**Background**

Technical schools teach automation on rows of small stations that pass workpieces to each other. A maker of training equipment, selling through dealers, needs a pneumatic pick and place training station for these rows. Students program it, handle it daily and take it apart. Dealers set it up and repair it with parts they can order.

**Goals**

- Move cylindrical workpieces 40 mm in diameter and 25 to 40 mm high; payload 0.2 kg.
- Travel at least 500 mm at 300 mm/s, stopping at any taught place. Lift at least 90 mm at 200 mm/s.
- Let classes meet a travel loaded by gravity: its line falls to the right by 8 to 15 degrees, while pieces stay upright.
- Pick from a fixed place on the station. Place pieces in either of two unpowered storage lanes, three pieces in each, or hand them to the next station. That station receives them 180 mm beyond the right edge of the work surface, on a face 20 mm above it.

**Constraints**

- 100 stations a year.
- Work surface 350 mm wide, 700 mm deep and 750 mm above the floor, like its neighbours. Existing accessories fix in 8 mm grooves at 25 mm pitch.
- Not over 1.1 m wide with all parts at their extremes; not over 55 kg.
- On castors; must not tip on a 10 degree slope.
- Supply: 230 V mains and air at 6 bar through 6 mm tube. Air must be passed on to the next station by the same tube size.
- At most 120 W on the 24 V side. No mains parts within students' reach.
- An emergency stop takes power from the drive and air from the actuators. Resetting it must move nothing.
- Controls at the far short end, at the edge of the work surface.
- Dry classrooms.

The designer's answer:

**Three drop heights and one short lift**

The hand serves a pick-up nest, two lanes on the left and the next station on the right. The lanes must run by gravity, so their mouths stand high. The right-hand face is only 20 mm above the table. A 100 mm lift covers this if the falling travel helps.

With the lift fully down, a piece's underside is 70 mm above the table at the nest. At 11 degrees it is 20 mm above it at the hand-over: 70.3 − 259 × tan 11°. At 8 degrees it would stop at 34 mm, too high. At 15 degrees it would be about 10 mm below the table at the end of travel. So the beam is set at 11 degrees. A swivel plate with curved slots keeps the lift plumb.

The underside of the lift's head lies 18 mm below the swivel's centre. At 30 mm the piece would meet the receiving face 12 mm before the lift's end. The lift pushes harder than the jaws hold, so the piece could slip up in the fingers until these stop the lift.

The column stands 106 mm right of the table's middle. The hand then reaches 217 mm beyond the right edge; from a central column it would reach 111 mm, short of the 180 mm asked.

**Driving a load uphill**

A rodless air cylinder is fast enough but poor at stopping in four taught places. A screw of 10 mm lead would need 1,800 rpm for 300 mm/s, where a stepper has little torque left. A toothed belt on a 24-tooth, 3 mm pulley moves 72 mm a turn and needs 250 rpm.

Carriage, lift, hand and payload come to an estimated 1.8 kg. The slope pulls 1.8 × 9.81 × sin 11° = 3.4 N. Reaching speed in 0.1 s takes another 5.4 N. The motor's estimated running torque of 0.75 N m gives 0.75 / 0.0115 = 65 N, rated at 60 N. The surplus covers the chain, wipers and acceleration, so no reducer is needed.

**Beam, rail and end blocks**

The beam is a 40 mm square extrusion in 6063-T6, 770 mm long. Its hollow takes the returning belt. With the carriage 300 mm out, it bends 17.7 × 300³ / (3 × 70,000 × 160,000) = 0.014 mm. Two runners on a 12 mm ball rail stand 80 mm apart under the carriage plate.

Carriage and motor together turn the beam on its column by about 10 N m. Two M5 bolts 68 mm apart share it: 10 / 0.068 = 147 N each, carried by friction between adapter and column.

The end blocks are milled from 6061-T6. Both bearing seats are bored from above in one set-up, so that they line up. The upper bearing locates the shaft; the lower one's outer ring slides on a wave washer. A plugged window lets the belt be led round the pulley.

Rubber buffers allow 600 mm. Limit switches trip 8 mm before each, which leaves 584 mm for work.

**Air for lifting and gripping**

Making a cylinder and gripper means honed bores, seals and wipers. At 100 stations a year both are bought, and of the hand only the tool plate and fingers are made.

The lift has a 16 mm bore. At 6 bar it gives 201 × 0.6 = 121 N down and 173 × 0.6 = 104 N up, against 6.3 N for hand and payload. Throttles in its ports set 200 mm/s.

The gripper gives about 33 N a jaw. With friction of 0.25 it holds 2 × 33 × 0.25 = 16.5 N, against 2 N for the payload. In a stop, jaws held by air alone would go slack and drop the piece. So the gripper has a closing spring of 8 N a jaw, which alone holds 2 × 8 × 0.25 = 4 N, and its valve closes the jaws when it loses current. Each finger has a shallow flute whose two edges centre the piece.

**Lanes that even a metal piece slides down**

Each lane falls 22 degrees, a tangent of 0.40. A 1 mm UHMW-PE liner brings friction to an estimated 0.2, so pieces start by themselves. The floor is 228 mm long and the hand sets pieces down 85 mm from its top, which leaves room for three parked pieces and a fourth where it lands. The lane is 62 mm wide; open fingers span 59 mm.

Floors are sawn from extrusion. Rails, stops and legs are laser-cut stainless sheet, and only the legs are bent.

**A narrow table on a narrow trolley**

The surface is four extruded sections of 175 mm, because a single 700 mm profile needs an unusually large press. They screw from below to a welded frame of 30 mm S235 tube and angle. Side panels, electrical bay and control panel are laser-cut DC01 sheet. These processes need no dies beyond the profiles'.

The far section overhangs the frame by 105 mm. A flat control panel on the posts would hide under it, so the panel is a 114 mm deep console whose face stands 10 mm beyond the table's edge.

The castors are 340 mm apart, or 296 mm when their wheels swivel inward. With the mass centre estimated 570 mm up and 30 mm off centre, the tipping angle is atan((148 − 30) / 570) = 11.7 degrees.

**Wires, tubes and the stop**

Mains parts sit in an earthed bay behind a screwed cover; only the main switch's front plate and knob, and the cord, are outside. The 24 V, 5 A supply feeds four fused branches totalling 4.63 A. Cables rise through the table into a slotted duct on each side of the column. An energy chain takes four 4 mm air tubes and the switch leads to the carriage.

The stop button drops two relays, whose contacts are in series. They cut the motor driver and valves, and a dump valve vents both cylinders. The first lift stroke after venting could reach an estimated 1.1 m/s, so the dump valve is a soft-start type, which fills the cylinders slowly; that stroke is to be tested. Reset pulls in one relay and moves nothing; Start pulls in the other.

A tee and self-sealing socket pass the air on, by a tube in the table's nearest groove. The tee sits ahead of the hand valve; behind the dump valve, it would leave the next station without air in every stop.

**Putting it together, and getting back in**

The trolley is welded and coated, then gets its castors, electrics and table. Groove nuts slide in before the air unit, lanes, nest and column are fitted. The belt axis is built on the bench and hung on the column. Carriage, belt ends, lift and gripper follow, then ducts, valves and chain.

One belt shoe slides 3 mm each way by a draw screw and is locked from above, so the belt is tightened with the lift in place. The gripper comes off with its tool plate by two front screws.

**Verdicts**

- Workpieces: met; the jaws grip 37 to 44 mm, and the 40 mm high piece clears the fingers' feet by 2.8 mm in the nest.
- Payload: met by the sums above.
- Travel and lift: met, 584 mm and 100 mm.
- Speeds of 300 and 200 mm/s: to be tested.
- Taught stops: met, in steps of 72 / 200 = 0.36 mm, but without an encoder lost steps go unseen until homing.
- Incline: met, 11 degrees, pieces upright.
- Fixed pick-up: met; the nest is fed by hand. Its seat, 70 mm up and 271 mm in from the left edge, is out of place for a hand-over like this station's.
- Lanes: met, four pieces each; sliding is to be tested. With the lift down, a piece's uphill edge clears the liner by only 0.5 to 0.9 mm, so the legs must be set with care.
- Hand-over: the reach is met, and so, at nominal sizes, is the height: 70.3 − 50.3 = 20 mm, at the very end of the lift. The landing is to be tested, for a face that stands higher pushes the piece up in the fingers, and the lower switch may not trip. How far the neighbours' heights vary has to be asked of the buyer.
- Work surface and grooves: met, 350 × 700 mm at 750 mm, with 8 mm grooves at 25 mm pitch.
- 100 a year, dry classrooms: met; only the profiles need dies, and the frame and sheet steel are painted or zinc plated.
- Width: met without the guard, under 0.98 m even with the chain stretched flat; the guard must be drawn to stay within 1.1 m.
- Mass: estimated at 45 to 50 kg without the guard and castor arms, which may leave them only 55 − 50 = 5 kg; to be weighed with both.
- Slope of 10 degrees: to be tested with the guard and the wider castors; without them the margin is small.
- Mains: met, behind the screwed cover.
- 120 W limit: met, the fuses allow 24 × 4.63 = 111 W.
- Air supply and controls: met, by a 6 mm push-in tee and a panel 10 mm beyond the far edge.
- Repair by dealers: bearings, belt and motor are trade sizes; order numbers for the lift and gripper have still to be fixed.
- Air passed on: met, by 6 mm tube from ahead of the dump valve, so the next station keeps its air in a stop.
- Stop and reset: met by the circuit; to be tested.

Some points stay open. A side push of about 50 N at the beam tips the station. Ten kilograms of ballast would help but could break the mass limit, so it is moved by its hand holes. The castors must stand wider, on arms; their reach has to be worked out for this push and for the room beside the neighbours. There is no brake: without current the carriage may creep to its buffer. Unless the motor's detent proves to hold 3.4 × 0.0115 = 0.04 N m, a brake must be added. No guard surrounds the hand. A clear one with a door switch in the stop circuit must enclose its path; its openings, weight and effect on tipping have to be worked out.

Neither the wider castors nor the guard is in the model that follows. Both hold up its release, for they protect people.

design.py (build123d, millimetres) builds the pieces and their assembly, and ends with product, the parts list, where each made piece names the folder of its shop programs. Its other words: bodies: what moves as one, the first standing still; joins: how the copies of a body hold; joints: a tree, each at 0 in the pose drawn; stops: copies that meet at the end of a range; loops: pins that close a linkage; couples: gears, screws, belts and cables; cables: drawn only; order: each copy with the way it comes from, and how far; show: about six seconds of the product at work; along: threaded on before the wire is fixed; bends: pressed aside as the other moves; yearly: how many are made in a year; spec: the ratings, loads, sizes and flows of such a product; drives: what moves each axis; tools: tool points with their payload. Part 1 of 4:

FILE: design.py
"""Pick and place training station: a belt axis on a column carries an air lift and a parallel gripper over a slotted plate."""

import math
from functools import cache

from build123d import *


ALLOY, EXTRUDED, ACETAL, STAINLESS = "aluminium 6061-T6", "aluminium 6063-T6", "acetal (POM)", "stainless steel 304"
TUBE_STEEL, SHEET_STEEL, STEEL = "mild steel S235", "steel DC01", "steel C45"

# Screws: coarse pitch, clearance hole and counterbore by thread
PITCH = {2: 0.4, 3: 0.5, 4: 0.7, 5: 0.8, 8: 1.25, 10: 1.5}
CLEAR = {2: 2.4, 3: 3.4, 4: 4.5, 5: 5.5, 8: 9, 10: 11}
COUNTERBORE = {3: 6, 4: 8, 5: 10}
LEAD_IN = 0.4
RIVET_NUT = {4: (6, 9, 1, 8.7, 4.5), 5: (7, 10, 1, 9.8, 5.5)}  # hole, head, its height, depth as set, length of thread

# Slotted plate; its slots take hammer nuts for an 8 mm groove
TOP = 750  # the plate's top above the floor
PLATE_W, PLATE_T, SECTION_L, SECTIONS = 350, 17, 175, 4
SLOT_PITCH, SLOT_W, SLOT_LIP, SLOT_ROOM, SLOT_DEEP = 25, 8, 2.1, 16.5, 8.5
CABLE_HOLE, CABLE_HOLE_X = 15, 29.5  # under each duct
PLATE_SCREW_X, PLATE_SCREW_Y = 160, (25, 150)

# Trolley
FRAME_NEAR, FRAME_FAR, FRAME_TOP = -15, 595, TOP - PLATE_T
POST, POST_WALL, END_RAIL_H, SIDE_RAIL_T = 30, 2, 60, 3
POST_HOLE_TOP, POST_HOLE_PITCH, POST_HOLES = 18, 30, 21
CASTOR_H, CASTOR_WHEEL, CASTOR_TRAIL, CASTOR_X, CASTOR_IN = 70, 50, 22, 170, 55  # wide enough for a slope of 10 degrees
TRAY_W, TRAY_T, TRAY_FLANGE = 374, 2.5, 22
TRAY_TOP = CASTOR_H + TRAY_T
POST_L, POST_X = FRAME_TOP - TRAY_TOP, (PLATE_W - POST) / 2
FRAME_L, FRAME_MID = FRAME_FAR - FRAME_NEAR, (FRAME_FAR + FRAME_NEAR) / 2
POST_Y = (FRAME_L - POST) / 2
SHEET, SIDE_H, SIDE_DROP = 1.5, 635, 2
SIDE_SCREW_Z = (33, 333, 603)  # below the frame's top
HAND_HOLE, HAND_HOLE_AT = (105, 28), (170, 115)

# Control panel and electrics
PANEL_W, PANEL_H, PANEL_T, PANEL_DEEP, PANEL_Z, PANEL_HOLES = 346, 90, 2, 114, 685, 60  # a console, whose buttons stand out beyond the plate's edge
BUTTON_HOLE, STOP_X, BUTTON_X = 22.3, -95, (95, 45, -5)  # holes for 22 mm control units
BAY_W, BAY_H, BAY_DEEP, BAY_Z, BAY_HOLES = 286, 350, 120, 415, 240
BAY_COVER_HOLES, BAY_COVER_EARS, BAY_COVER_PLAY, SCREW_HEAD_HOLE = 180, 330, 1, 11
MAIN_SWITCH_AT, MAIN_SWITCH_HOLES, MAIN_SWITCH_SHAFT = (-108, 135), 36, 10  # for a cam switch with a 48 front plate
SIDE_X, PANEL_Y = PLATE_W / 2 + RIVET_NUT[4][2], FRAME_FAR + RIVET_NUT[5][2]  # the panels seat on the rivet nuts
BAY_FACE = PANEL_Y + SHEET - BAY_DEEP
DIN_L, DIN_Z, DIN_SCREW_X = 260, 70, 120  # 35 mm top-hat rail
BREAKER_X, SUPPLY_X, CONTROLLER_X = -92, -46, 50
BOARD_L, BOARD_W, BOARD_T, BOARD_HOLE_IN, BOARD_MIDDLE_HOLE, BOARD_AT, STANDOFF_H = 180, 90, 2, 5, 16, (20, -90), 8
BOARD_PORTS = {"controller signals": (-55, 35), "controller power": (-10, 35), "panel": (43, 35), "supply": (72, 35), "signals": (-55, -35), "tower": (-20.5, -35), "power": (60, -35)}
GROMMET_AT, GROMMET_HOLE, GLAND_AT, GLAND_HOLE = ((116, -20), (116, 150)), 25, (-112, -75), 16.5
EARTH_AT, EARTH_GROMMET_AT, EARTH_GROMMET_HOLE = (-112, -20), (-126, -130), 8
FRAME_EARTH_AT, EARTH_NUT_H, LUG_T, LOCK_WASHER_T = (120, 440), 4.6, 0.75, 0.9

# Column, foot and ducts
COLUMN, COLUMN_X, COLUMN_Y, COLUMN_L, COLUMN_CORE = 40, 106, 87.5, 460, 6.8
COLUMN_FRONT, COLUMN_BACK = COLUMN_Y - COLUMN / 2, COLUMN_Y + COLUMN / 2
FOOT_L, FOOT_T, FOOT_SEAT, FOOT_HOLES = 120, 8, 6, (22, 100)
DUCT, DUCT_L, DUCT_Z, DUCT_WALL, DUCT_PITCH, DUCT_SLOT = 40, 460, 2, 1.5, 10, 4.5
DUCT_SCREW_Z, POLE_PITCH = (90, 230, 400), 7

# Beam and belt axis; x runs along the beam, y across it, z square to its top
SLOPE, BEAM, BEAM_L, BEAM_Z = 11, 40, 770, 310
ADAPTER_W, ADAPTER_H, ADAPTER_T, ADAPTER_BOLTS, BEAM_SCREWS = 96, 88, 12, 68, (70, 16)
BEAM_Y = COLUMN_BACK + ADAPTER_T + BEAM / 2
BEAM_WALL, BEAM_WEB, GROOVE_W, GROOVE_FLOOR = 6, 2.5, 23, 4.5
BEAM_LINES = ((17, 2.5, 1.2), (5, 1, 0.5), (-17, 2.5, 1.2))  # height, width and depth of the lines along the near face
BLOCK, BLOCK_L, BLOCK_SCREWS = 44, 55, (30, 31)
PULLEY_X = (BEAM_L + BLOCK_L) / 2
POCKET_DEEP, POCKET_FLANGES, POCKET_HUB, POCKET_R, BLOCK_WINDOW = 44, (30, 18), (22, 30), 5.5, 25
UPPER_BEARING, UPPER_BEARING_Z, LOWER_BEARING, LOWER_BEARING_Z = (8, 19, 6), 17.5, (6, 15, 5), -20  # 698 and 696
CAP_T, CAP_SCREWS, CAP_BORE, BLOCK_BORES = 4, (26, 12), 15, (16.5, 11)
WAVE_WASHER, WAVE_FITTED = (12, 14.6, 0.2), 0.8  # under each lower bearing, whose outer ring slides; 1.7 high when free
BELT_PITCH, BELT_W, BELT_BACK, BELT_TOOTH, PULLEY_TEETH, PULLEY_OD = 3, 9, 1.23, 1.17, 24, 22.16  # HTD 3M
PULLEY_FACE, PULLEY_FLANGE, PULLEY_HUB = 10.3, 1.2, 7.5
PULLEY_TOP = PULLEY_FACE / 2 + PULLEY_FLANGE + PULLEY_HUB
SET_SCREW_Z, SHAFT_FLAT = PULLEY_TOP - PULLEY_HUB / 2, 0.5
SHAFT_COLLAR, SHAFT_TIGHT, SHAFT_FREE = 11, 0.006, 0.02  # k5 shafts
HOUSING, HOUSING_H, HOUSING_FLOOR = 57, 40, 5
MOTOR, MOTOR_L, MOTOR_HOLES, MOTOR_PILOT, MOTOR_SHAFT_L, MOTOR_FLANGE = 56.4, 56, 47.14, 38.1, 21, 5  # NEMA 23
MOTOR_Z = BLOCK / 2 + HOUSING_H
DRIVE_SHAFT_TOP, IDLER_SHAFT_TOP = MOTOR_Z - MOTOR_SHAFT_L - 0.5, UPPER_BEARING_Z + UPPER_BEARING[2]
COUPLING_Z, COUPLING_L, COUPLING_SCREW_Z = 28.5, 25, (4, 21)
RAIL_L, RAIL_W, RAIL_H, RAIL_PITCH, RAIL_HOLES, RAIL_SEAT = 740, 12, 8, 25, 30, 18  # miniature rail 12
RUNNER_X, RUNNER_H, RUNNER_HOLES = 40, 13, (15, 20)
TRAVEL, TRAVEL_AT = 600, -9
CARRIAGE_L, CARRIAGE_T, CARRIAGE_NEAR, CARRIAGE_FAR, CARRIAGE_TOP = 140, 10, -18, 33, 37
APRON_W, APRON_T, APRON_LOW, APRON_SCREW_X = 90, 10, -42, 35
BUMPER_D, BUMPER_CORE, BUMPER_H, BUMPER_Z = 12, 8, 22, -15.5  # on the beam's far face, where the apron meets them
BUMPER_X = (TRAVEL + APRON_W + BUMPER_D) / 2
SHOE_X, SHOE, SHOE_HOLES, SHOE_ADJUST, DRAW_SCREW_Y = 15, 20, 14.6, 3, 30  # one shoe slides by a tooth each way
SHOE_STEP, SHOE_LOW, SHOE_SCREWS, SHOE_SCREW_Y, HEAD_SUNK = 21.5, -12, 12, 27, 3
CLAMP_T, CLAMP_CHANNEL, CLAMP_GROOVE = 5.8, 1.35, 2.15
BELT_OUT = PULLEY_OD / 2 + BELT_BACK
SWIVEL_D, SWIVEL_T, SWIVEL_Z, SWIVEL_PILOT, SWIVEL_SLOT_R, SWIVEL_SWING = 80, 10, -5, 12, 32, 15
LIMIT_X, LIMIT_HOLES, LIMIT_RAMP_H, LIMIT_RAMP = 351.5, 9.5, 3, 30  # a ramp under the carriage plate trips each switch 8 before the bumper
LIMIT_PLATE, LIMIT_PLATE_Z, LIMIT_PLATE_SCREWS, LIMIT_ADJUST = (38, 13, 4), 15.5, 28, 1.5
LIMIT_PRESSED = 14.4  # the roller above the switch's holes; each switch is set by its plate's slots to 0.4 past its click
LIMIT_Z = CARRIAGE_TOP - CARRIAGE_T - LIMIT_PRESSED
LEAD_COVER_X, CLIP_X, MOTOR_LEAD, MOTOR_PLUG_AT = (100, 320), (150, 250), (-24, 18), (366, -27, 20)
HOME_X, HOME_Z, HOME_BRACKET_X, HOME_BRACKET_T, HOME_SCREWS = 255, -31, 305, 3, 16
HOME_REACH = CARRIAGE_FAR + BEAM / 2 - 1  # to 1 from the apron, which as aluminium is sensed at 1.3

# Energy chain: the turn at each pin, from the carriage round to the column
LINK_PITCH, LINK_H, LINK_T, LINK_STRAP, LINK_PIN, LINK_MOST = 28, 50, 20, 5.3, 6, 40
CHAIN_TURNS = (0, 0, 0, 1, 7, 22, 27, 24, 15, 11, 10, 10, 10, 11, 11, 9, 9, 11, 17, 21, 17, 6)
CHAIN_PIN, CHAIN_TAB, CHAIN_TAB_HOLES = (-92, 9), 27, 10
CHAIN_Z = CARRIAGE_TOP + LINK_H / 2
CHAIN_BRACKET_T, CHAIN_BRACKET_X, CHAIN_BRACKET_OUT, CHAIN_BRACKET_BOLTS = 2, (-32, 8), 42, (54, 78)

# Lift, a bought guided cylinder; its origin is the middle of its guide head's underside
LIFT_STROKE, LIFT_AT, LIFT_BORE, LIFT_ROD, GUIDE_ROD, GUIDE_X = 100, 30, 16, 6, 8, 18
HEAD_W, HEAD_H, HEAD_BACK, HEAD_FRONT, HEAD_BELOW, HEAD_SCREW_Z = 52, 40, -20, 15, 18, (8, 32)
BARREL, BARREL_D, TOP_CAP_H = 26, 2 * HEAD_FRONT, 16
PISTON_H, MAGNET_Z, BORE_END, SLIDE_PLAY = 20, 9, 4, 0.05
MOUNT_THREAD, PORT_THREAD = 9, 5  # depth of the M4 fixing holes and the M5 air ports in cylinder and gripper
BARREL_L = LIFT_STROKE + PISTON_H + 2 * BORE_END
BARREL_TOP = HEAD_H + BARREL_L
LIFT_PORT_Z = (26, BARREL_TOP + TOP_CAP_H / 2)
SWITCH_D, SWITCH_L, SWITCH_SCREW_Z = 4, 22, -8.5  # round cylinder switches
SWITCH_SLOT, SWITCH_MOUTH, SWITCH_SUNK, SWITCH_JACKED, SWITCH_ENTRY = 4.1, 3, 2.3, 0.07, (5, 56, 4.5)  # their C-slot, and the barrel's pocket where they go in
REED_Y = BARREL_D / 2 - SWITCH_SUNK
REED_Z = [HEAD_H + BORE_END + MAGNET_Z + z for z in (0, LIFT_STROKE)]  # over the piston's magnet at each end of the stroke
YOKE_D, YOKE_T, YOKE_GAP, YOKE_SCREWS = 24, 8, 1, 24  # the plate that joins the cylinder's three rods
TOOL_T, TOOL_LUG, TOOL_SUNK, TOOL_PILOT_H = 7, 5, 4.5, 1.5
TOOL_FRONT = YOKE_D / 2 + TOOL_LUG
LEAD_CLIP_T, LEAD_CLIP_EYE = 1.6, (5.5, 2.3)

# Gripper, a bought parallel one with flat jaws; its origin is the middle of the body's top
GRIP_W, GRIP_D, GRIP_H, GRIP_SLOT_X, GRIP_PORT_Z, GRIP_GUIDE = 30, 24, 45, 6, -25, (40, 20, 7.5)
GRIP_BORE, GRIP_ROD, GRIP_PISTON_Z, GRIP_SWITCH_Z = 16, 8, (-22, -16), -25
GRIP_SCREWS, GRIP_PILOT, GRIP_PILOT_DEEP = 22, 15, 2
JAW_STROKE, JAW_RESERVE, JAW_GAP = 4, 2, 1  # they grip pieces from 37 to 44
JAW_L, JAW_W, JAW_H, JAW_Z, JAW_RIB, JAW_SCREWS, JAW_THREAD = 12, 14, 8, -55, (1, 2), 8, 6
JAW_X = (JAW_GAP + JAW_L) / 2 + JAW_RESERVE
WEDGE_W, WEDGE_T, WEDGE_Z, WEDGE_ANGLE, JAW_PIN, JAW_PIN_AT, JAW_FORK = 23, 4, (-42.5, -31), 45, 3, (3.5, 0, 17), (5, 9)
ORIFICE_D, ORIFICE_L = 0.25, 0.5  # in each of the gripper's fittings, where it sets the jaws' speed
FINGER_T, FINGER_W, FINGER_DOWN, FINGER_FLUTE, FLUTE_DEEP, FLUTE_R = 6, 18, 40, 8, 0.8, 3.2
FINGER_FOOT, FINGER_KEY = (22.5, 5), 2  # the foot stays above the taller workpiece
PIECE_D, PIECE_H, PIECE_BELOW, BLANK_H = 40, 25, 77.5, 40
FINGER_X = math.sqrt(PIECE_D**2 - FINGER_FLUTE**2) / 2  # the flute's two edges centre the piece

# Valves, driver, air unit and tower
VALVE_Z, VALVE_PITCH, VALVE_SCREWS, VALVE_PORT_X, MANIFOLD_X, MANIFOLD_H, MANIFOLD_T = 236, 24, 92, (-2, 14), (-21, 44), 72, 22
FITTING = (4, 9, 14, 5, 3.5)  # tube, body, length, thread and its length
DRIVER_Z, DRIVER_H, DRIVER_DEEP, DRIVER_X, DRIVER_SCREWS = 67.5, 118, 75, (-9, 24), 111
DRIVER_PLUG_Z, DRIVER_SWITCH_Z, DRIVER_LAMP_Z, DRIVER_PLUG_X = (-35, 17), -9, 37, 1
AIR_AT, AIR_BODY, AIR_NECK, AIR_TOP = (-108, 48, 110), 38, 28, 20
STAND_W, STAND_T, STAND_H, STAND_BACK, STAND_FOOT, STAND_BOLTS = 44, 3, 155, 30, 48, (32, 25)
STAND_CORNER, STAND_SLOT, STAND_SLOT_Z = 8, (28, 4), 149
HANGER_DROP, HANGER_SCREWS = 30, (28, 2)
NIPPLE_H, DUMP_T, DUMP_H, DUMP_OUTLET, DUMP_EXHAUST = 6, 40, 40, 8, 16  # the dump valve behind the gauge
BOOT_AT, BOOT_RISE = (192, 40, 469), 18
TEE_AT, BRANCH_AT = 76, (160, 137.5)  # the tee lies ahead of the hand valve, on its axis
TOWER_AT, TOWER_FOOT, TOWER_BOLTS, TOWER_PLUG_Z, TOWER_BASE_Z, LENS_Z, LENS_D, LENS_H = (-126, 562.5), 70, 52, 19, 125, 263, 50, 66

# Chutes, nest and store
CHUTE_L, CHUTE_W, CHUTE_T, CHUTE_FALL, CHUTE_RAIL_H, CHUTE_SHEET = 228, 62, 12, 22, 22, 3
CHUTE_Y, CHUTE_AT = 134, ((-115, 133), (-10, 113))  # x and height of each floor's upper end
LINER_T = 1  # its friction of 0.2 is half the fall's tangent
CHUTE_SCREW_S, CHUTE_PORT_X = (24, 44, 200), 22
LEG_Y, LEG_W, LEG_H, LEG_FOOT, LEG_BOLTS, LEG_SLOT_Z = 162.5, 44, 134, 44, (15, 34), (82, 126)
NEST_L, NEST_W, NEST_H, NEST_PLATE_T, NEST_RECESS, NEST_BOLTS, NEST_SCREWS = 64, 46, 66, 6, 2, 46, 20
STORE_X, STORE_Y, STORE_L, STORE_W, STORE_H, STORE_FOOT, STORE_T = 105, 243, 130, 76, 87, 30, 2
STORE_BOLTS, STORE_BOLT_Y, EYE_Z, BLANK_AT = 90, 337.5, 75, (150, 268)

BELOW = (Align.CENTER, Align.CENTER, Align.MAX)
CUT = Mode.SUBTRACT
WAYS = {"+x": (1, 0, 0), "-x": (-1, 0, 0), "+y": (0, 1, 0), "-y": (0, -1, 0), "+z": (0, 0, 1), "-z": (0, 0, -1)}


def facing(way, x=0, y=0, z=0):
    """A place whose z points that way."""
    return Plane((x, y, z), x_dir=(0, 0, 1) if "z" not in way else (1, 0, 0), z_dir=WAYS[way]).location


def grid(a, b):
    """The corners of a centred rectangle."""
    return [(i * a / 2, j * b / 2) for i in (-1, 1) for j in (-1, 1)]


def pair(a):
    return (-a / 2, a / 2)


def turned(x, y, degrees):
    c, s = math.cos(math.radians(degrees)), math.sin(math.radians(degrees))
    return x * c - y * s, x * s + y * c


def slab(x, y, z, mode=Mode.ADD):
    """A box between two x, two y and two z."""
    with Locations((sum(x) / 2, sum(y) / 2, sum(z) / 2)):
        Box(abs(x[1] - x[0]), abs(y[1] - y[0]), abs(z[1] - z[0]), mode=mode)


def round_bar(d, z0, z1, mode=Mode.ADD):
    with Locations((0, 0, (z0 + z1) / 2)):
        Cylinder(d / 2, abs(z1 - z0), mode=mode)


def drilled(d, depth):
    Cylinder(d / 2, depth, align=BELOW, mode=CUT)


def seat(d, depth):
    """A bore with its lead-in."""
    drilled(d, depth)
    Cone(d / 2 - LEAD_IN, d / 2 + LEAD_IN, 2 * LEAD_IN, align=BELOW, mode=CUT)


def switch_slot(length):
    """The C-slot of a 4 mm cylinder switch: along z, its mouth toward +y."""
    Cylinder(SWITCH_SLOT / 2, length, mode=CUT)
    Box(SWITCH_MOUTH, SWITCH_SLOT, length, align=(Align.CENTER, Align.MIN, Align.CENTER), mode=CUT)


def tapped(d, depth):
    """A blind thread, and the core hole under it."""
    drilled(d, depth)
    drilled(d - PITCH[d], depth + 2 * PITCH[d])


def counterbored(d, depth, sunk):
    drilled(CLEAR[d], depth)
    drilled(COUNTERBORE[d], sunk)


def countersunk(d, depth):
    """For ISO 10642."""
    drilled(CLEAR[d], depth)
    Cone(d / 2, 1.12 * d, 0.62 * d, align=BELOW, mode=CUT)


def folded(points, t):
    """The section of a bent sheet, from the corners of its middle line; each bend has an inside radius of one thickness."""
    with BuildSketch() as section:
        with BuildLine() as middle:
            FilletPolyline(*points, radius=1.5 * t)
        trace(middle.line, line_width=t)
    return section.sketch


def lathed(*points):
    """A body of revolution about z, from its outline as (radius, z)."""
    with BuildPart() as body:
        with BuildSketch(Plane.XZ):
            Polygon(*points, align=None)
        revolve(axis=Axis.Z)
    return body.part


def chain_pins():
    """Each pin of the energy chain on the beam, with the heading of the link that leaves it toward the column."""
    x, y, heading, pins = TRAVEL_AT + CHAIN_PIN[0], CHAIN_PIN[1], 180, []
    for turn in (*CHAIN_TURNS, 0):
        heading += turn
        pins.append((x, y, heading))
        dx, dy = turned(LINK_PITCH, 0, heading)
        x, y = x + dx, y + dy
    return pins


CHAIN = chain_pins()
LIFT_X, LIFT_Y = COLUMN_X + turned(TRAVEL_AT, SWIVEL_Z, -SLOPE)[0], BEAM_Y + CARRIAGE_FAR + APRON_T + SWIVEL_T - HEAD_BACK
LIFT_Z = BEAM_Z + turned(TRAVEL_AT, SWIVEL_Z, -SLOPE)[1] - HEAD_BELOW
CHAIN_BRACKET_HOLES = [tuple(a + b for a, b in zip(CHAIN[-1], turned(CHAIN_TAB, y, CHAIN[-1][2]))) for y in pair(CHAIN_TAB_HOLES)]
CHAIN_BRACKET_SLOT = [(-z * math.tan(math.radians(SLOPE)), z) for z in CHAIN_BRACKET_BOLTS]  # these lie over the column's upright slot
SWIVEL_SCREWS = [turned(x, 0, SLOPE) for x in pair(2 * SWIVEL_SLOT_R)]
RAIL_SCREW_X = [(k - (RAIL_HOLES - 1) / 2) * RAIL_PITCH for k in range(RAIL_HOLES)]
RUNNER_SCREWS = [(x + dx, y) for x in pair(2 * RUNNER_X) for dx, y in grid(*RUNNER_HOLES)]
PLATE_SCREWS = [y for k in range(SECTIONS) for dy in PLATE_SCREW_Y if (y := k * SECTION_L + dy) < FRAME_FAR - POST]
CASTORS = [(x, FRAME_MID + y) for x, y in grid(2 * CASTOR_X, FRAME_L - 2 * CASTOR_IN)]
BOARD_HOLES = [(x, y) for x in (*pair(BOARD_L - 2 * BOARD_HOLE_IN), BOARD_MIDDLE_HOLE) for y in pair(BOARD_W - 2 * BOARD_HOLE_IN)]
SHOE_SCREW_X = [x + dx for x in pair(2 * SHOE_X) for dx in pair(SHOE_SCREWS)]
LIFT_HOLES = [facing("-y", x, HEAD_BACK, z) for x in pair(2 * GUIDE_X) for z in HEAD_SCREW_Z]
LIFT_PORTS = [facing("+y", 0, HEAD_FRONT, z) for z in LIFT_PORT_Z]
YOKE_HOLES = [facing("+y", x, YOKE_D / 2, -YOKE_T / 2) for x in pair(YOKE_SCREWS)]
LUG_HOLES = [facing("+y", x, TOOL_FRONT, TOOL_T + YOKE_T / 2) for x in pair(YOKE_SCREWS)]
CLIP_HOLE = facing("+y", 0, TOOL_FRONT, TOOL_T / 2)
GRIP_HOLES = [Pos(x, 0) for x in pair(GRIP_SCREWS)]
GRIP_PORTS = [facing(way, x, 0, GRIP_PORT_Z) for way, x in zip(("-x", "+x"), pair(GRIP_W))]
GRIP_SLOTS = [Rot(0, 0, a) * Pos(x, GRIP_D / 2 - SWITCH_SUNK) for a in (0, 180) for x in pair(2 * GRIP_SLOT_X)]
JAW_HOLES = [facing("-z", 0, y) for y in pair(JAW_SCREWS)]
LEG_SLOT_Y = [CHUTE_Y + turned(s, -CHUTE_T / 2, -CHUTE_FALL)[0] - LEG_Y for s in CHUTE_SCREW_S[:2]]


# Trolley


def make_post():
    with BuildPart() as post:
        with BuildSketch():
            RectangleRounded(POST, POST, 1.5 * POST_WALL)
            RectangleRounded(POST - 2 * POST_WALL, POST - 2 * POST_WALL, POST_WALL / 2, mode=CUT)
        extrude(amount=-POST_L)
        with Locations(*[facing("-y", 0, -POST / 2, -POST_HOLE_TOP - k * POST_HOLE_PITCH) for k in range(POST_HOLES)]):
            drilled(RIVET_NUT[5][0], POST_WALL)
        with Locations(*[facing("+x", POST / 2, 0, -z) for z in SIDE_SCREW_Z]):
            drilled(RIVET_NUT[4][0], POST)
    return post.part


def make_end_rail():
    with BuildPart() as rail:
        with BuildSketch(Plane.YZ):
            RectangleRounded(POST, END_RAIL_H, 1.5 * POST_WALL)
            RectangleRounded(POST - 2 * POST_WALL, END_RAIL_H - 2 * POST_WALL, POST_WALL / 2, mode=CUT)
        extrude(amount=PLATE_W / 2 - POST, both=True)
    return rail.part


def side_rail(side):
    """An angle whose flat leg carries the plate."""
    with BuildPart() as rail:
        slab((0, -side * POST), (FRAME_NEAR + POST, FRAME_FAR - POST), (-SIDE_RAIL_T, 0))
        slab((0, -side * SIDE_RAIL_T), (FRAME_NEAR + POST, FRAME_FAR - POST), (-POST, 0))
        with Locations(*[(side * (PLATE_SCREW_X - PLATE_W / 2), y, 0) for y in PLATE_SCREWS]):
            drilled(CLEAR[5], SIDE_RAIL_T)
    return rail.part


def make_left_rail():
    return side_rail(-1)


def make_right_rail():
    return side_rail(1)


def make_floor_tray():
    x, z, rim = (TRAY_W - TRAY_T) / 2, -TRAY_T / 2, TRAY_FLANGE - TRAY_T
    with BuildPart() as tray:
        extrude(Plane.XZ * folded([(-x, rim), (-x, z), (x, z), (x, rim)], TRAY_T), amount=FRAME_L / 2, both=True)
        with Locations(*[(x, y - FRAME_MID) for x, y in CASTORS]):
            drilled(CLEAR[10], TRAY_T)
        with Locations((FRAME_EARTH_AT[0], FRAME_EARTH_AT[1] - FRAME_MID)):
            drilled(CLEAR[4], TRAY_T)
    return tray.part


def make_side_panel():
    with BuildPart() as panel:
        with BuildSketch():
            with Locations((0, -SIDE_DROP - SIDE_H / 2)):
                RectangleRounded(FRAME_L, SIDE_H, 3)
            with Locations((HAND_HOLE_AT[0], -HAND_HOLE_AT[1])):
                RectangleRounded(*HAND_HOLE, 6, mode=CUT)
            with Locations(*[(y, -z) for y in pair(2 * POST_Y) for z in SIDE_SCREW_Z]):
                Circle(CLEAR[4] / 2, mode=CUT)
        extrude(amount=SHEET)
    return panel.part


def hat(t, face, flanges):
    """The section of a sheet that spans the far posts: its face at one level, its two flanges at another."""
    x = (BAY_W - t) / 2
    return Plane.XZ * folded([(-PANEL_W / 2, flanges), (-x, flanges), (-x, face), (x, face), (x, flanges), (PANEL_W / 2, flanges)], t)


def make_control_panel():
    with BuildPart() as panel:
        extrude(hat(PANEL_T, PANEL_T / 2, 1.5 * PANEL_T - PANEL_DEEP), amount=PANEL_H / 2, both=True)
        with Locations(*[(x, 0, PANEL_T) for x in (STOP_X, *BUTTON_X)]):
            drilled(BUTTON_HOLE, PANEL_T)
        with Locations(*[(x, y, 2 * PANEL_T - PANEL_DEEP) for x, y in grid(2 * POST_X, PANEL_HOLES)]):
            drilled(CLEAR[5], PANEL_T)
    return panel.part


def make_mounting_panel():
    with BuildPart() as panel:
        extrude(hat(SHEET, -SHEET / 2, BAY_DEEP - SHEET / 2), amount=BAY_H / 2, both=True)
        with Locations(*[(x, y, BAY_DEEP) for apart in (BAY_HOLES, BAY_COVER_HOLES) for x, y in grid(2 * POST_X, apart)]):
            drilled(CLEAR[5], SHEET)
        with Locations(*[(x, DIN_Z) for x in pair(2 * DIN_SCREW_X)], EARTH_AT):
            drilled(CLEAR[4], SHEET)
        with Locations(*[(BOARD_AT[0] + x, BOARD_AT[1] + y) for x, y in BOARD_HOLES]):
            drilled(4.2, SHEET)  # for M3 clinch standoffs
        for at, d in (*[(at, GROMMET_HOLE) for at in GROMMET_AT], (GLAND_AT, GLAND_HOLE), (EARTH_GROMMET_AT, EARTH_GROMMET_HOLE)):
            with Locations(at):
                drilled(d, SHEET)
    return panel.part


def make_bay_cover():  # it shuts the mounting panel's front, top and bottom
    y, back = (BAY_H + SHEET) / 2 + BAY_COVER_PLAY, -BAY_DEEP - SHEET
    with BuildPart() as cover:
        extrude(Plane.YZ * folded([(-y, back), (-y, SHEET / 2), (y, SHEET / 2), (y, back)], SHEET), amount=BAY_W / 2, both=True)
        with BuildSketch():
            RectangleRounded(PANEL_W, BAY_COVER_EARS, 3)
        extrude(amount=SHEET)
        switch_screws = [(MAIN_SWITCH_AT[0] + x, MAIN_SWITCH_AT[1] + y) for x, y in grid(MAIN_SWITCH_HOLES, MAIN_SWITCH_HOLES)]
        for d, holes in ((CLEAR[5], grid(2 * POST_X, BAY_COVER_HOLES)), (SCREW_HEAD_HOLE, grid(2 * POST_X, BAY_HOLES)), (CLEAR[4], [*switch_screws, EARTH_AT]), (MAIN_SWITCH_SHAFT, [MAIN_SWITCH_AT])):
            with Locations(*[(x, y, SHEET) for x, y in holes]):
                drilled(d, SHEET)
    return cover.part


def make_interface_board():
    with BuildPart() as board:
        with BuildSketch():
            Rectangle(BOARD_L, BOARD_W)
            with Locations(*BOARD_HOLES):
                Circle(1.6, mode=CUT)
        extrude(amount=BOARD_T)
    return board.part


# Plate and column


def tee_slot(floor, deep):
    """The outline of a slot for hammer nuts, from a face at y = 0 downward."""
    half = [(SLOT_W / 2 + 0.8, 0), (SLOT_W / 2, -0.8), (SLOT_W / 2, -SLOT_LIP), (SLOT_ROOM / 2, -SLOT_LIP), (SLOT_ROOM / 2, -5.5), (floor / 2, -deep)]
    return half[::-1] + [(-x, y) for x, y in half]


def make_plate_section():
    with BuildPart() as section:
        with BuildSketch(Plane.YZ):
            Rectangle(SECTION_L, PLATE_T, align=(Align.MIN, Align.MAX))
            with Locations(*[((k + 0.5) * SLOT_PITCH, 0) for k in range(SECTION_L // SLOT_PITCH)]):
                Polygon(*tee_slot(11, SLOT_DEEP), align=None, mode=CUT)
        extrude(amount=PLATE_W / 2, both=True)
        with Locations(*[facing("-z", x, y, -PLATE_T) for x in pair(2 * PLATE_SCREW_X) for y in PLATE_SCREW_Y]):
            tapped(5, 10.5)
    return section.part


def make_column_section():
    with BuildPart() as section:
        add(make_plate_section())
        with Locations(*[(COLUMN_X + x, COLUMN_Y) for x in pair(2 * CABLE_HOLE_X)]):
            drilled(CABLE_HOLE, PLATE_T)
    return section.part


def make_column():
    with BuildPart() as column:
        with BuildSketch():
            RectangleRounded(COLUMN, COLUMN, 3)
            with Locations(*[Rot(0, 0, a) * Pos(0, COLUMN / 2) for a in (0, 90, 180, 270)]):
                Polygon(*tee_slot(6, 12), align=None, mode=CUT)
            with Locations(*grid(28, 28)):
                RectangleRounded(7.5, 7.5, 1, mode=CUT)
            Circle(COLUMN_CORE / 2, mode=CUT)
        extrude(amount=COLUMN_L)
        with Locations(facing("-z")):
            drilled(8, 23)
    return column.part


def make_column_foot():
    with BuildPart() as foot:
        with BuildSketch():
            RectangleRounded(COLUMN, FOOT_L, 4)
        extrude(amount=FOOT_T)
        slab(pair(COLUMN), pair(COLUMN + 0.4), (FOOT_SEAT, FOOT_T), CUT)  # the column stands between two shoulders
        with Locations(*[(x, y, FOOT_T) for x, y in grid(*FOOT_HOLES)]):
            countersunk(5, FOOT_T)
        with Locations(facing("-z")):
            countersunk(8, FOOT_SEAT)
    return foot.part


def make_beam_adapter():
    with BuildPart() as adapter:
        with BuildSketch():
            RectangleRounded(ADAPTER_W, ADAPTER_H, 6)
        extrude(amount=ADAPTER_T)
        with Locations(*[(0, y, ADAPTER_T) for y in pair(ADAPTER_BOLTS)]):
            counterbored(5, ADAPTER_T, ADAPTER_T / 2)
        with Locations(*[facing("-z", *turned(x, y, SLOPE)) for x, y in grid(*BEAM_SCREWS)]):
            counterbored(4, ADAPTER_T, ADAPTER_T / 2)
    return adapter.part


# Belt axis


def make_beam():
    half = BEAM / 2
    with BuildPart() as beam:
        with BuildSketch(Plane.YZ):
            RectangleRounded(BEAM, BEAM, 1)
            with Locations((BEAM_WALL - half, 0)):  # the belt returns through this hollow
                RectangleRounded(half - BEAM_WALL + GROOVE_FLOOR - BEAM_WEB, 2 * (RAIL_SEAT - BEAM_WALL), 1, align=(Align.MIN, Align.CENTER), mode=CUT)
            with Locations((GROOVE_FLOOR, 0)):
                Rectangle(half, GROOVE_W, align=(Align.MIN, Align.CENTER), mode=CUT)
            with Locations((0, half), (0, -half)):  # the rail's seat, and its twin underneath
                Rectangle(RAIL_W + 0.4, 2 * (half - RAIL_SEAT), mode=CUT)
            for z, wide, deep in BEAM_LINES:
                with Locations((-half, z)):
                    Rectangle(2 * deep, wide, mode=CUT)
        extrude(amount=BEAM_L / 2, both=True)
        with Locations(*[(x, 0, RAIL_SEAT) for x in RAIL_SCREW_X]):
            drilled(3, BEAM_WALL + 1)
        with Locations(*[facing("+y", x, half, BUMPER_Z) for x in pair(2 * BUMPER_X)]):
            tapped(4, 9.5)
        with Locations(*[facing("-y", x, -half, z) for x, z in grid(*BEAM_SCREWS) + [(HOME_BRACKET_X, z) for z in pair(HOME_SCREWS)]]):
            drilled(4, BEAM_WALL)
        with Locations(*[facing("+y", x + dx, half, LIMIT_PLATE_Z) for x in pair(2 * LIMIT_X) for dx in pair(LIMIT_PLATE_SCREWS)]):
            tapped(3, 7.5)
        with Locations(*[facing(way, x, y, z) for way, x in zip(("-x", "+x"), pair(BEAM_L)) for y, z in grid(*BLOCK_SCREWS)]):
            tapped(4, 12)
    return beam.part


def make_end_block():
    inner = Plane.YZ.offset(-BLOCK_L / 2)
    with BuildPart() as block:
        Box(BLOCK_L, BLOCK, BLOCK)
        with BuildSketch(inner):  # room for the pulley's flanges and hub
            RectangleRounded(*POCKET_FLANGES, POCKET_R)
            RectangleRounded(*POCKET_HUB, POCKET_R)
        extrude(amount=POCKET_DEEP, mode=CUT)
        with Locations((0, 0, BLOCK / 2)):  # both bearing seats are bored from above
            seat(UPPER_BEARING[1], BLOCK / 2 - UPPER_BEARING_Z)
            drilled(BLOCK_BORES[0], BLOCK / 2)
            drilled(LOWER_BEARING[1], BLOCK / 2 - LOWER_BEARING_Z + WAVE_FITTED)
            drilled(BLOCK_BORES[1], BLOCK)
            with Locations(*grid(*CAP_SCREWS)):
                drilled(3, BLOCK / 2)
        with Locations(*[facing("+x", BLOCK_L / 2, y, z) for y, z in grid(*BLOCK_SCREWS)]):
            counterbored(4, BLOCK_L, 5)
        with Locations(facing("+x", BLOCK_L / 2)):  # the belt is led round the pulley through this window
            seat(BLOCK_WINDOW, BLOCK_L - POCKET_DEEP)
    return block.part


def bearing_recess():
    """A cap or housing is centred on the upper bearing's outer ring, and holds it down."""
    with Locations(facing("-z")):
        seat(UPPER_BEARING[1] + 0.1, UPPER_BEARING_Z + UPPER_BEARING[2] - BLOCK / 2)


def make_bearing_cap():
    with BuildPart() as cap:
        with BuildSketch():
            RectangleRounded(38, 26, 6)
        extrude(amount=CAP_T)
        bearing_recess()
        with Locations((0, 0, CAP_T)):
            drilled(CAP_BORE, CAP_T)
            with Locations(*grid(*CAP_SCREWS)):
                countersunk(3, CAP_T)
    return cap.part


def make_motor_housing():
    with BuildPart() as housing:
        with BuildSketch():
            RectangleRounded(HOUSING, HOUSING, 4)
        extrude(amount=HOUSING_H)
        bearing_recess()
        with Locations((0, 0, HOUSING_H)):
            seat(MOTOR_PILOT + 0.1, HOUSING_H - HOUSING_FLOOR)  # NEMA 23 pilot
            drilled(CAP_BORE, HOUSING_H)
            with Locations(*grid(*CAP_SCREWS)):
                drilled(CLEAR[3], HOUSING_H)
            with Locations(*grid(MOTOR_HOLES, MOTOR_HOLES)):
                tapped(4, 9)
        with Locations(*[facing("-x", -HOUSING / 2, 0, COUPLING_Z - BLOCK / 2 + z) for z in COUPLING_SCREW_Z]):  # for the coupling's key
            drilled(6, HOUSING / 2)
    return housing.part


def pulley_shaft(top):
    low, high = LOWER_BEARING_Z + LOWER_BEARING[2], UPPER_BEARING_Z + UPPER_BEARING[2]
    small, tight, free, collar = (d / 2 for d in (LOWER_BEARING[0] + SHAFT_TIGHT, UPPER_BEARING[0] + SHAFT_TIGHT, UPPER_BEARING[0] - SHAFT_FREE, SHAFT_COLLAR))
    end = [(tight, high), (free, high), (free, top - LEAD_IN), (free - LEAD_IN, top)] if top > high else [(tight, top - LEAD_IN), (tight - LEAD_IN, top)]
    with BuildPart() as shaft:
        add(lathed((0, LOWER_BEARING_Z), (small - LEAD_IN, LOWER_BEARING_Z), (small, LOWER_BEARING_Z + LEAD_IN), (small, low), (free, low), (free, PULLEY_TOP),
                   (collar, PULLEY_TOP), (collar, UPPER_BEARING_Z), (tight, UPPER_BEARING_Z), *end, (0, top)))
        for z in (SET_SCREW_Z, COUPLING_Z + COUPLING_SCREW_Z[0]):  # flats for the set screws
            slab((SHAFT_FLAT - UPPER_BEARING[0] / 2, -collar), pair(2 * collar), (z - 3, z + 3), CUT)
    return shaft.part


def make_drive_shaft():
    return pulley_shaft(DRIVE_SHAFT_TOP)


def make_idler_shaft():
    return pulley_shaft(IDLER_SHAFT_TOP)


def make_carriage_plate():
    runner_top, end, low = RAIL_SEAT + RUNNER_H, CARRIAGE_L / 2, CARRIAGE_TOP - CARRIAGE_T
    half = [(end - LIMIT_RAMP_H / math.tan(math.radians(LIMIT_RAMP)), low), (end, low + LIMIT_RAMP_H), (end, CARRIAGE_TOP)]
    with BuildPart() as plate:
        with BuildSketch(Plane.XZ.offset(-CARRIAGE_FAR)):
            Polygon(*half, *[(-x, z) for x, z in half[::-1]], align=None)
        extrude(amount=CARRIAGE_FAR - CARRIAGE_NEAR)
        with BuildSketch(Plane.XY.offset(runner_top)):  # the rail's two runners lie in this pocket
            RectangleRounded(2 * RUNNER_X + 41, 29, 3.5)
        extrude(amount=-CARRIAGE_T, mode=CUT)
        with Locations(*[(x, y, CARRIAGE_TOP) for x, y in RUNNER_SCREWS + [(x, SHOE_SCREW_Y) for x in SHOE_SCREW_X[:2]]]):
            counterbored(3, CARRIAGE_T, HEAD_SUNK)
        for wide, deep in ((CLEAR[3], CARRIAGE_T), (COUNTERBORE[3], HEAD_SUNK)):  # the second shoe slides to tension the belt, and is locked from above
            with BuildSketch(Plane.XY.offset(CARRIAGE_TOP)):
                with Locations((SHOE_X, SHOE_SCREW_Y)):
                    SlotCenterToCenter(SHOE_SCREWS + 2 * SHOE_ADJUST, wide)
            extrude(amount=-deep, mode=CUT)
        with Locations(*[(CHAIN_PIN[0] + CHAIN_TAB, CHAIN_PIN[1] + y, CARRIAGE_TOP) for y in pair(CHAIN_TAB_HOLES)]):
            drilled(3, CARRIAGE_T)
        with Locations(*[facing("+y", x, CARRIAGE_FAR, CARRIAGE_TOP - CARRIAGE_T / 2) for x in (-APRON_SCREW_X, 0, APRON_SCREW_X)]):
            tapped(4, 9)
    return plate.part


def make_apron():  # the carriage's upright plate
    with BuildPart() as apron:
        with BuildSketch(Plane.XZ.offset(-APRON_T)):
            with Locations((0, APRON_LOW)):
                RectangleRounded(APRON_W, CARRIAGE_TOP - APRON_LOW, 5, align=(Align.CENTER, Align.MIN))
        extrude(amount=APRON_T)
        with Locations(*[facing("+y", x, APRON_T, CARRIAGE_TOP - CARRIAGE_T / 2) for x in (-APRON_SCREW_X, 0, APRON_SCREW_X)]):
            counterbored(4, APRON_T, 5)
        with Locations(facing("+y", 0, APRON_T, SWIVEL_Z)):
            seat(SWIVEL_PILOT, APRON_T)
        with Locations(*[facing("+y", x, APRON_T, SWIVEL_Z + z) for x, z in SWIVEL_SCREWS]):
            drilled(4, APRON_T)
    return apron.part


def make_belt_shoe():  # it hangs under the carriage plate, lies against the apron and reaches into the beam's groove
    top = CARRIAGE_TOP - CARRIAGE_T
    with BuildPart() as shoe:
        slab(pair(SHOE), (SHOE_STEP, CARRIAGE_FAR), (SHOE_LOW, top))
        slab(pair(SHOE), (BELT_OUT, SHOE_STEP), pair(SHOE))
        with Locations(*[facing("+y", 0, CARRIAGE_FAR, z) for z in pair(SHOE_HOLES)]):
            counterbored(3, CARRIAGE_FAR, 6)
        with Locations(*[(x, SHOE_SCREW_Y, top) for x in pair(SHOE_SCREWS)]):
            tapped(3, 10)
        with Locations(facing("-x", -SHOE / 2, DRAW_SCREW_Y)):
            drilled(CLEAR[3], SHOE)
    return shoe.part


def make_belt_clamp():  # it bottoms on the shoe; its grooves take six HTD 3M teeth and squeeze them by a tenth
    with BuildPart() as clamp:
        Box(SHOE, SHOE, CLAMP_T, align=BELOW)
        Box(SHOE, BELT_W + 0.4, CLAMP_CHANNEL, align=BELOW, mode=CUT)
        with BuildSketch():
            with GridLocations(BELT_PITCH, 1, 6, 1):
                SlotCenterToCenter(BELT_W, 2.1, rotation=90)
        extrude(amount=-CLAMP_GROOVE, mode=CUT)
        with Locations(*[(0, y) for y in pair(SHOE_HOLES)]):
            drilled(3, CLAMP_T)
    return clamp.part


def make_limit_plate():
    with BuildPart() as plate:
        with BuildSketch():
            RectangleRounded(*LIMIT_PLATE[:2], 2)
            with Locations(*[(x, 0) for x in pair(LIMIT_PLATE_SCREWS)]):
                SlotCenterToCenter(2 * LIMIT_ADJUST, CLEAR[3], rotation=90, mode=CUT)
            with Locations(*[(x, LIMIT_Z - LIMIT_PLATE_Z) for x in pair(LIMIT_HOLES)]):
                Circle(1, mode=CUT)  # M2
        extrude(amount=LIMIT_PLATE[2])
    return plate.part


def make_swivel_plate():
    """It sets the lift plumb at any slope of the beam up to SWIVEL_SWING either side of SLOPE."""
    with BuildPart() as plate:
        with BuildSketch():
            Circle(SWIVEL_D / 2)
            for a in (0, 180):
                SlotArc(Edge.make_circle(SWIVEL_SLOT_R, start_angle=a - SWIVEL_SWING, end_angle=a + SWIVEL_SWING), CLEAR[4], mode=CUT)
        extrude(amount=-SWIVEL_T)
        round_bar(SWIVEL_PILOT - 0.05, 0, 3)
        chamfer(plate.edges().sort_by(Axis.Z)[-1], LEAD_IN)
        with Locations(*[(x, z - HEAD_BELOW) for x in pair(2 * GUIDE_X) for z in HEAD_SCREW_Z]):
            counterbored(4, SWIVEL_T, 5)
    return plate.part


def make_chain_bracket():
    t, face = CHAIN_BRACKET_T, COLUMN_FRONT - BEAM_Y
    section = folded([(face - CHAIN_BRACKET_OUT, CARRIAGE_TOP - t / 2), (face - t / 2, CARRIAGE_TOP - t / 2), (face - t / 2, CARRIAGE_TOP + LINK_H)], t)
    with BuildPart() as bracket:
        extrude(Plane.YZ.offset(CHAIN_BRACKET_X[0]) * section, amount=CHAIN_BRACKET_X[1] - CHAIN_BRACKET_X[0], dir=(1, 0, 0))
        with Locations(*[(x, y, CARRIAGE_TOP) for x, y in CHAIN_BRACKET_HOLES]):
            drilled(CLEAR[3], t)
        with Locations(*[facing("+y", x, face, z) for x, z in CHAIN_BRACKET_SLOT]):
            drilled(CLEAR[4], t)
    return bracket.part


def make_home_bracket():
    x = HOME_X - HOME_BRACKET_X
    with BuildPart() as bracket:
        with BuildSketch() as outline:
            Polygon((14, 15), (-14, 15), (-14, HOME_Z + 12), (x - 12, HOME_Z + 12), (x - 12, HOME_Z - 12), (-6, HOME_Z - 12), (14, HOME_Z + 8), align=None)
            fillet(outline.vertices(), 3)
            with Locations(*[(0, z) for z in pair(HOME_SCREWS)]):
                Circle(CLEAR[4] / 2, mode=CUT)
            with Locations((x, HOME_Z)):
                Circle(6.2, mode=CUT)  # for an M12 sensor
        extrude(amount=HOME_BRACKET_T)
    return bracket.part


# Lift and gripper


def make_lift_cylinder():  # the bought cylinder's case, without its seals, wiper, bushes and end cushions
    with BuildPart() as case:
        slab(pair(HEAD_W), (HEAD_BACK, HEAD_FRONT), (0, HEAD_H))
        fillet(case.edges().filter_by(Axis.Z), 2)
        for z, wide, high in ((HEAD_H, BARREL, BARREL_L), (BARREL_TOP, HEAD_W, TOP_CAP_H)):
            with BuildSketch(Plane.XY.offset(z)):
                RectangleRounded(wide, BARREL_D, 2)
            extrude(amount=high)
        round_bar(LIFT_BORE, HEAD_H + BORE_END, BARREL_TOP - BORE_END, CUT)
        round_bar(LIFT_ROD, 0, HEAD_H + BORE_END, CUT)
        with Locations(*[(x, 0) for x in pair(2 * GUIDE_X)]):
            round_bar(GUIDE_ROD, 0, HEAD_H, CUT)
        with Locations(*LIFT_PORTS):
            drilled(5, PORT_THREAD)
            drilled(3, HEAD_FRONT - 4)
        with Locations((0, LIFT_BORE / 2 - 2)):  # from each port to its end of the bore
            round_bar(2, *LIFT_PORT_Z, CUT)
        with Locations(*LIFT_HOLES):
            tapped(4, MOUNT_THREAD)
        with Locations((0, REED_Y, HEAD_H + BARREL_L / 2)):
            switch_slot(BARREL_L)
        with BuildSketch(Plane.XZ.offset(-BARREL_D / 2)):
            with Locations((0, HEAD_H + BARREL_L / 2)):
                SlotOverall(SWITCH_ENTRY[1], SWITCH_ENTRY[0], rotation=90)
        extrude(amount=SWITCH_ENTRY[2], mode=CUT)
    return case.part


def make_lift_rods():
    """What moves of the bought cylinder, about the top of its yoke plate."""
    piston_top = YOKE_GAP + BARREL_TOP - BORE_END
    with BuildPart() as rods:
        with BuildSketch():
            RectangleRounded(HEAD_W, YOKE_D, 2)
        extrude(amount=-YOKE_T)
        with Locations(*[(x, 0) for x in pair(2 * GUIDE_X)]):
            round_bar(GUIDE_ROD - SLIDE_PLAY, 0, LIFT_STROKE + HEAD_H + 2 * YOKE_GAP)
        round_bar(LIFT_ROD - SLIDE_PLAY, 0, piston_top)
        round_bar(LIFT_BORE - SLIDE_PLAY, piston_top - PISTON_H, piston_top)
        with Locations(*YOKE_HOLES):
            tapped(4, MOUNT_THREAD)
    return rods.part


def make_tool_plate():
    """About the gripper's seat. It lies under the yoke plate, and its lug is screwed to that plate's far edge."""
    with BuildPart() as plate:
        slab(pair(HEAD_W), (-YOKE_D / 2, TOOL_FRONT), (0, TOOL_T + YOKE_T))
        fillet(plate.edges().filter_by(Axis.Z), 2)
        slab(pair(HEAD_W), pair(YOKE_D), (TOOL_T, TOOL_T + YOKE_T), CUT)
        round_bar(GRIP_PILOT - 0.05, -TOOL_PILOT_H, 0)  # it centres the gripper
        chamfer(plate.edges().sort_by(Axis.Z)[0], LEAD_IN)
        with Locations(*[at * Pos(0, 0, TOOL_T) for at in GRIP_HOLES]):
            counterbored(4, TOOL_T, TOOL_SUNK)
        with Locations(*LUG_HOLES):
            drilled(CLEAR[4], TOOL_LUG)
        with Locations(CLIP_HOLE):
            tapped(3, 6)
    return plate.part


def jaw_section(play):
    """Across a jaw, from its face upward; each row of balls is drawn as a rib"""
    with BuildSketch(Plane.YZ) as section:
        with Locations((0, JAW_H / 2)):
            Rectangle(JAW_W + 2 * play, JAW_H + 2 * play)
        chamfer(section.vertices(), 0.5)
        with Locations((0, JAW_H - JAW_RIB[1])):
            Rectangle(JAW_W + 2 * (JAW_RIB[0] + play), JAW_RIB[1] + 2 * play)
    return section.sketch

def make_gripper_body():  # the bought gripper's case and jaw guide, without its seals, closing spring and end cap
    with BuildPart() as body:
        with BuildSketch():
            RectangleRounded(GRIP_W, GRIP_D, 1)
        extrude(amount=-GRIP_H)
        with Locations(*[at * Pos(0, 0, -GRIP_H / 2) for at in GRIP_SLOTS]):
            switch_slot(GRIP_H)
        with Locations((0, 0, -GRIP_H)):
            Box(*GRIP_GUIDE, align=BELOW)
        extrude(Pos(0, 0, JAW_Z) * jaw_section(SLIDE_PLAY / 2), amount=JAW_X + JAW_L / 2 + JAW_STROKE, both=True, mode=CUT)
        seat(GRIP_PILOT, GRIP_PILOT_DEEP)
        with Locations(*GRIP_HOLES):
            tapped(4, MOUNT_THREAD)
        with Locations(*GRIP_PORTS):
            drilled(5, PORT_THREAD)
        low, high = GRIP_PISTON_Z[0] - JAW_STROKE, GRIP_PISTON_Z[1] + JAW_RESERVE
        round_bar(GRIP_BORE, low, high, CUT)
        for side, z in ((-1, low + 1), (1, high - 1)):  # from each port to its end of the bore
            x = side * (GRIP_W / 2 - PORT_THREAD)
            slab((x, x + side), pair(1), (GRIP_PORT_Z - 0.5, z + 0.5), CUT)
            slab((0, x), pair(1), (z - 0.5, z + 0.5), CUT)
        round_bar(GRIP_ROD, low, JAW_Z, CUT)
        slab(pair(WEDGE_W + 1), pair(JAW_FORK[1] + 1), (JAW_Z, WEDGE_Z[1] + JAW_RESERVE + 0.5), CUT)
    return body.part


def make_gripper_piston():  # the bought gripper's piston, whose slotted wedge moves both jaws; without its seal and magnet
    slant, middle = math.radians(WEDGE_ANGLE), (JAW_STROKE - JAW_RESERVE) / 2
    with BuildPart() as piston:
        round_bar(GRIP_BORE - SLIDE_PLAY, *GRIP_PISTON_Z)
        round_bar(GRIP_ROD - SLIDE_PLAY, GRIP_PISTON_Z[0], WEDGE_Z[1])
        slab(pair(WEDGE_W), pair(WEDGE_T), WEDGE_Z)
        with BuildSketch(Plane.XZ):
            with Locations((JAW_X - JAW_PIN_AT[0] + middle, JAW_Z + JAW_PIN_AT[2] + middle * math.tan(slant))):
                SlotCenterToCenter((JAW_STROKE + JAW_RESERVE) / math.cos(slant), JAW_PIN + SLIDE_PLAY, rotation=WEDGE_ANGLE)
            mirror(about=Plane.YZ)
        extrude(amount=WEDGE_T, both=True, mode=CUT)
    return piston.part


def make_gripper_jaw():
    """One of the bought gripper's jaws, about the middle of the face that takes the finger."""
    x, _, z = JAW_PIN_AT
    with BuildPart() as jaw:
        extrude(jaw_section(0), amount=JAW_L / 2, both=True)
        for side in (-1, 1):  # its fork straddles the wedge
            slab([x + dx for dx in pair(JAW_FORK[0])], (side * (WEDGE_T + SLIDE_PLAY) / 2, side * JAW_FORK[1] / 2), (JAW_H, z + JAW_FORK[0] / 2))
        with Locations(facing("+y", *JAW_PIN_AT)):
            round_bar(JAW_PIN, *pair(JAW_FORK[1]))
        with Locations(*JAW_HOLES):
            tapped(3, JAW_THREAD)
    return jaw.part


def make_finger():
    """Its foot seats on the jaw at z = 0; its gripping face is x = 0."""
    foot_l, foot_t = FINGER_FOOT
    foot = (-FINGER_T, foot_l - FINGER_T)
    with BuildPart() as finger:
        slab((-FINGER_T, 0), pair(FINGER_W), (-FINGER_DOWN, 0))
        fillet(finger.edges().filter_by(Axis.X).group_by(Axis.Z)[0], 2)
        with BuildSketch(Plane.YZ):
            with Locations((0, -foot_t)):
                RectangleRounded(FINGER_FLUTE, FINGER_DOWN, FLUTE_R, align=(Align.CENTER, Align.MAX))
        extrude(amount=-FLUTE_DEEP, mode=CUT)
        slab(foot, pair(FINGER_W), (-foot_t, FINGER_KEY))
        slab(foot, pair(JAW_W + 0.1), (0, FINGER_KEY), CUT)  # keyed on the jaw's flanks
        with Locations(*[Pos(FINGER_X - JAW_X, 0, -foot_t) * at for at in JAW_HOLES]):
            countersunk(3, foot_t)
    return finger.part


# What stands on the plate


def make_regulator_stand():
    """About the regulator's axis."""
    t, back = STAND_T, STAND_BACK + STAND_T / 2
    with BuildPart() as stand:
        extrude(Plane.YZ * folded([(STAND_BACK + t - STAND_FOOT - 2, t / 2), (back, t / 2), (back, STAND_H)], t), amount=STAND_W / 2, both=True)
        fillet(stand.edges().filter_by(Axis.Y).group_by(Axis.Z)[-1], STAND_CORNER)
        with BuildSketch(Plane.XZ.offset(-STAND_BACK)):
            with Locations((0, STAND_SLOT_Z)):
                SlotOverall(*STAND_SLOT)
        extrude(amount=-t, mode=CUT)
        with BuildSketch():
            with Locations(*[(x, 2) for x in pair(STAND_BOLTS[0])], (0, 2)):
                SlotCenterToCenter(STAND_BOLTS[1], CLEAR[5], rotation=90)
        extrude(amount=t, mode=CUT)
        with Locations(*[facing("+y", x, STAND_BACK + t, AIR_AT[2] + HANGER_SCREWS[1]) for x in pair(HANGER_SCREWS[0])]):
            drilled(CLEAR[4], t)
    return stand.part


def make_regulator_hanger():
    t, back = STAND_T, STAND_BACK - STAND_T / 2
    with BuildPart() as hanger:
        extrude(Plane.YZ * folded([(-AIR_BODY / 2, AIR_TOP + t / 2), (back, AIR_TOP + t / 2), (back, AIR_TOP + t - HANGER_DROP)], t), amount=STAND_W / 2, both=True)
        with Locations((0, 0, AIR_TOP + t)):
            drilled(AIR_NECK + 0.5, t)
        with Locations(*[facing("+y", x, STAND_BACK, HANGER_SCREWS[1]) for x in pair(HANGER_SCREWS[0])]):
            drilled(CLEAR[4], t)
    return hanger.part


def make_chute_floor():
    with BuildPart() as floor:
        with BuildSketch(Plane.XZ):
            RectangleRounded(CHUTE_W, CHUTE_T, 0.5, align=(Align.CENTER, Align.MAX))
            with Locations((0, -CHUTE_T / 2)):
                Circle(4, mode=CUT)
                with Locations(*[(x, 0) for x in pair(22)]):
                    Circle(2.5, mode=CUT)
        extrude(amount=-CHUTE_L)
        with Locations(*[facing(way, x, s, -CHUTE_T / 2) for way, x in zip(("-x", "+x"), pair(CHUTE_W)) for s in CHUTE_SCREW_S]):
            tapped(4, 9.5)
        with Locations(*[facing("+y", x, CHUTE_L, -CHUTE_T / 2) for x in pair(2 * CHUTE_PORT_X)]):
            tapped(4, 9.5)
    return floor.part


def make_chute_rail():
    with BuildPart() as rail:
        with BuildSketch():
            with Locations((0, -CHUTE_T)):
                RectangleRounded(CHUTE_L, CHUTE_T + CHUTE_RAIL_H, 3, align=(Align.MIN, Align.MIN))
            with Locations((CHUTE_L / 2, CHUTE_RAIL_H / 2 - 1.5)):
                RectangleRounded(CHUTE_L - 14, CHUTE_RAIL_H - 11, 3, mode=CUT)
            with Locations(*[(s, -CHUTE_T / 2) for s in CHUTE_SCREW_S]):
                Circle(CLEAR[4] / 2, mode=CUT)
        extrude(amount=CHUTE_SHEET)
    return rail.part


def make_chute_stop():
    with BuildPart() as stop:
        with BuildSketch():
            with Locations((0, -CHUTE_T)):
                RectangleRounded(CHUTE_W + 2 * CHUTE_SHEET, CHUTE_T + CHUTE_RAIL_H, 3, align=(Align.CENTER, Align.MIN))
            with Locations(*[(x, -CHUTE_T / 2) for x in pair(2 * CHUTE_PORT_X)]):
                Circle(CLEAR[4] / 2, mode=CUT)
        extrude(amount=CHUTE_SHEET)
    return stop.part


def make_chute_leg():
    """Its two slots set the chute's height and fall."""
    t = CHUTE_SHEET
    with BuildPart() as leg:
        extrude(Plane.XZ * folded([(LEG_FOOT, t / 2), (-t / 2, t / 2), (-t / 2, LEG_H)], t), amount=LEG_W / 2, both=True)
        with BuildSketch(Plane.YZ):
            with Locations(*[(y, sum(LEG_SLOT_Z) / 2) for y in LEG_SLOT_Y]):
                SlotCenterToCenter(LEG_SLOT_Z[1] - LEG_SLOT_Z[0], CLEAR[4], rotation=90)
        extrude(amount=-t, mode=CUT)
        with Locations(*[(x, 0, t) for x in LEG_BOLTS]):
            drilled(CLEAR[5], t)
    return leg.part


def make_nest_block():
    with BuildPart() as block:
        with BuildSketch():
            RectangleRounded(NEST_L, NEST_W, 2)
        extrude(amount=NEST_H)
        with Locations(*[(x, 0, NEST_H) for x in pair(NEST_BOLTS)]):
            counterbored(5, NEST_H, NEST_H - 10)
        with Locations(*[(0, y, NEST_H) for y in pair(NEST_SCREWS)]):
            tapped(3, 9.5)
    return block.part


def make_nest_plate():
    with BuildPart() as plate:
        with BuildSketch():
            RectangleRounded(NEST_L, NEST_W + 2, 2)
        extrude(amount=NEST_PLATE_T)
        with Locations((0, 0, NEST_PLATE_T)):
            seat(PIECE_D + 1, NEST_RECESS)
        with Locations(*[(0, y, NEST_PLATE_T - NEST_RECESS) for y in pair(NEST_SCREWS)]):
            countersunk(3, NEST_PLATE_T)
    return plate.part


def make_store():
    t = STORE_T
    section = folded([(t / 2, 0), (t / 2, STORE_H - t / 2), (STORE_W - t / 2, STORE_H - t / 2), (STORE_W - t / 2, t / 2), (STORE_W + STORE_FOOT, t / 2)], t)
    with BuildPart() as store:
        extrude(Plane.YZ * section, amount=STORE_L / 2, both=True)
        with Locations(*[(x, STORE_BOLT_Y - STORE_Y, t) for x in pair(STORE_BOLTS)]):
            drilled(CLEAR[5], t)
        with Locations(facing("-y", LIFT_X - STORE_X, 0, EYE_Z)):  # for an M8 sensor
            drilled(8.4, t)
    return store.part


def workpiece(high):
    r = PIECE_D / 2
    return lathed((0, 0), (r - 1, 0), (r, 1), (r, high - 1), (r - 1, high), (0, high))


def make_red_workpiece():
    return workpiece(PIECE_H)


def make_metal_workpiece():
    return workpiece(BLANK_H)
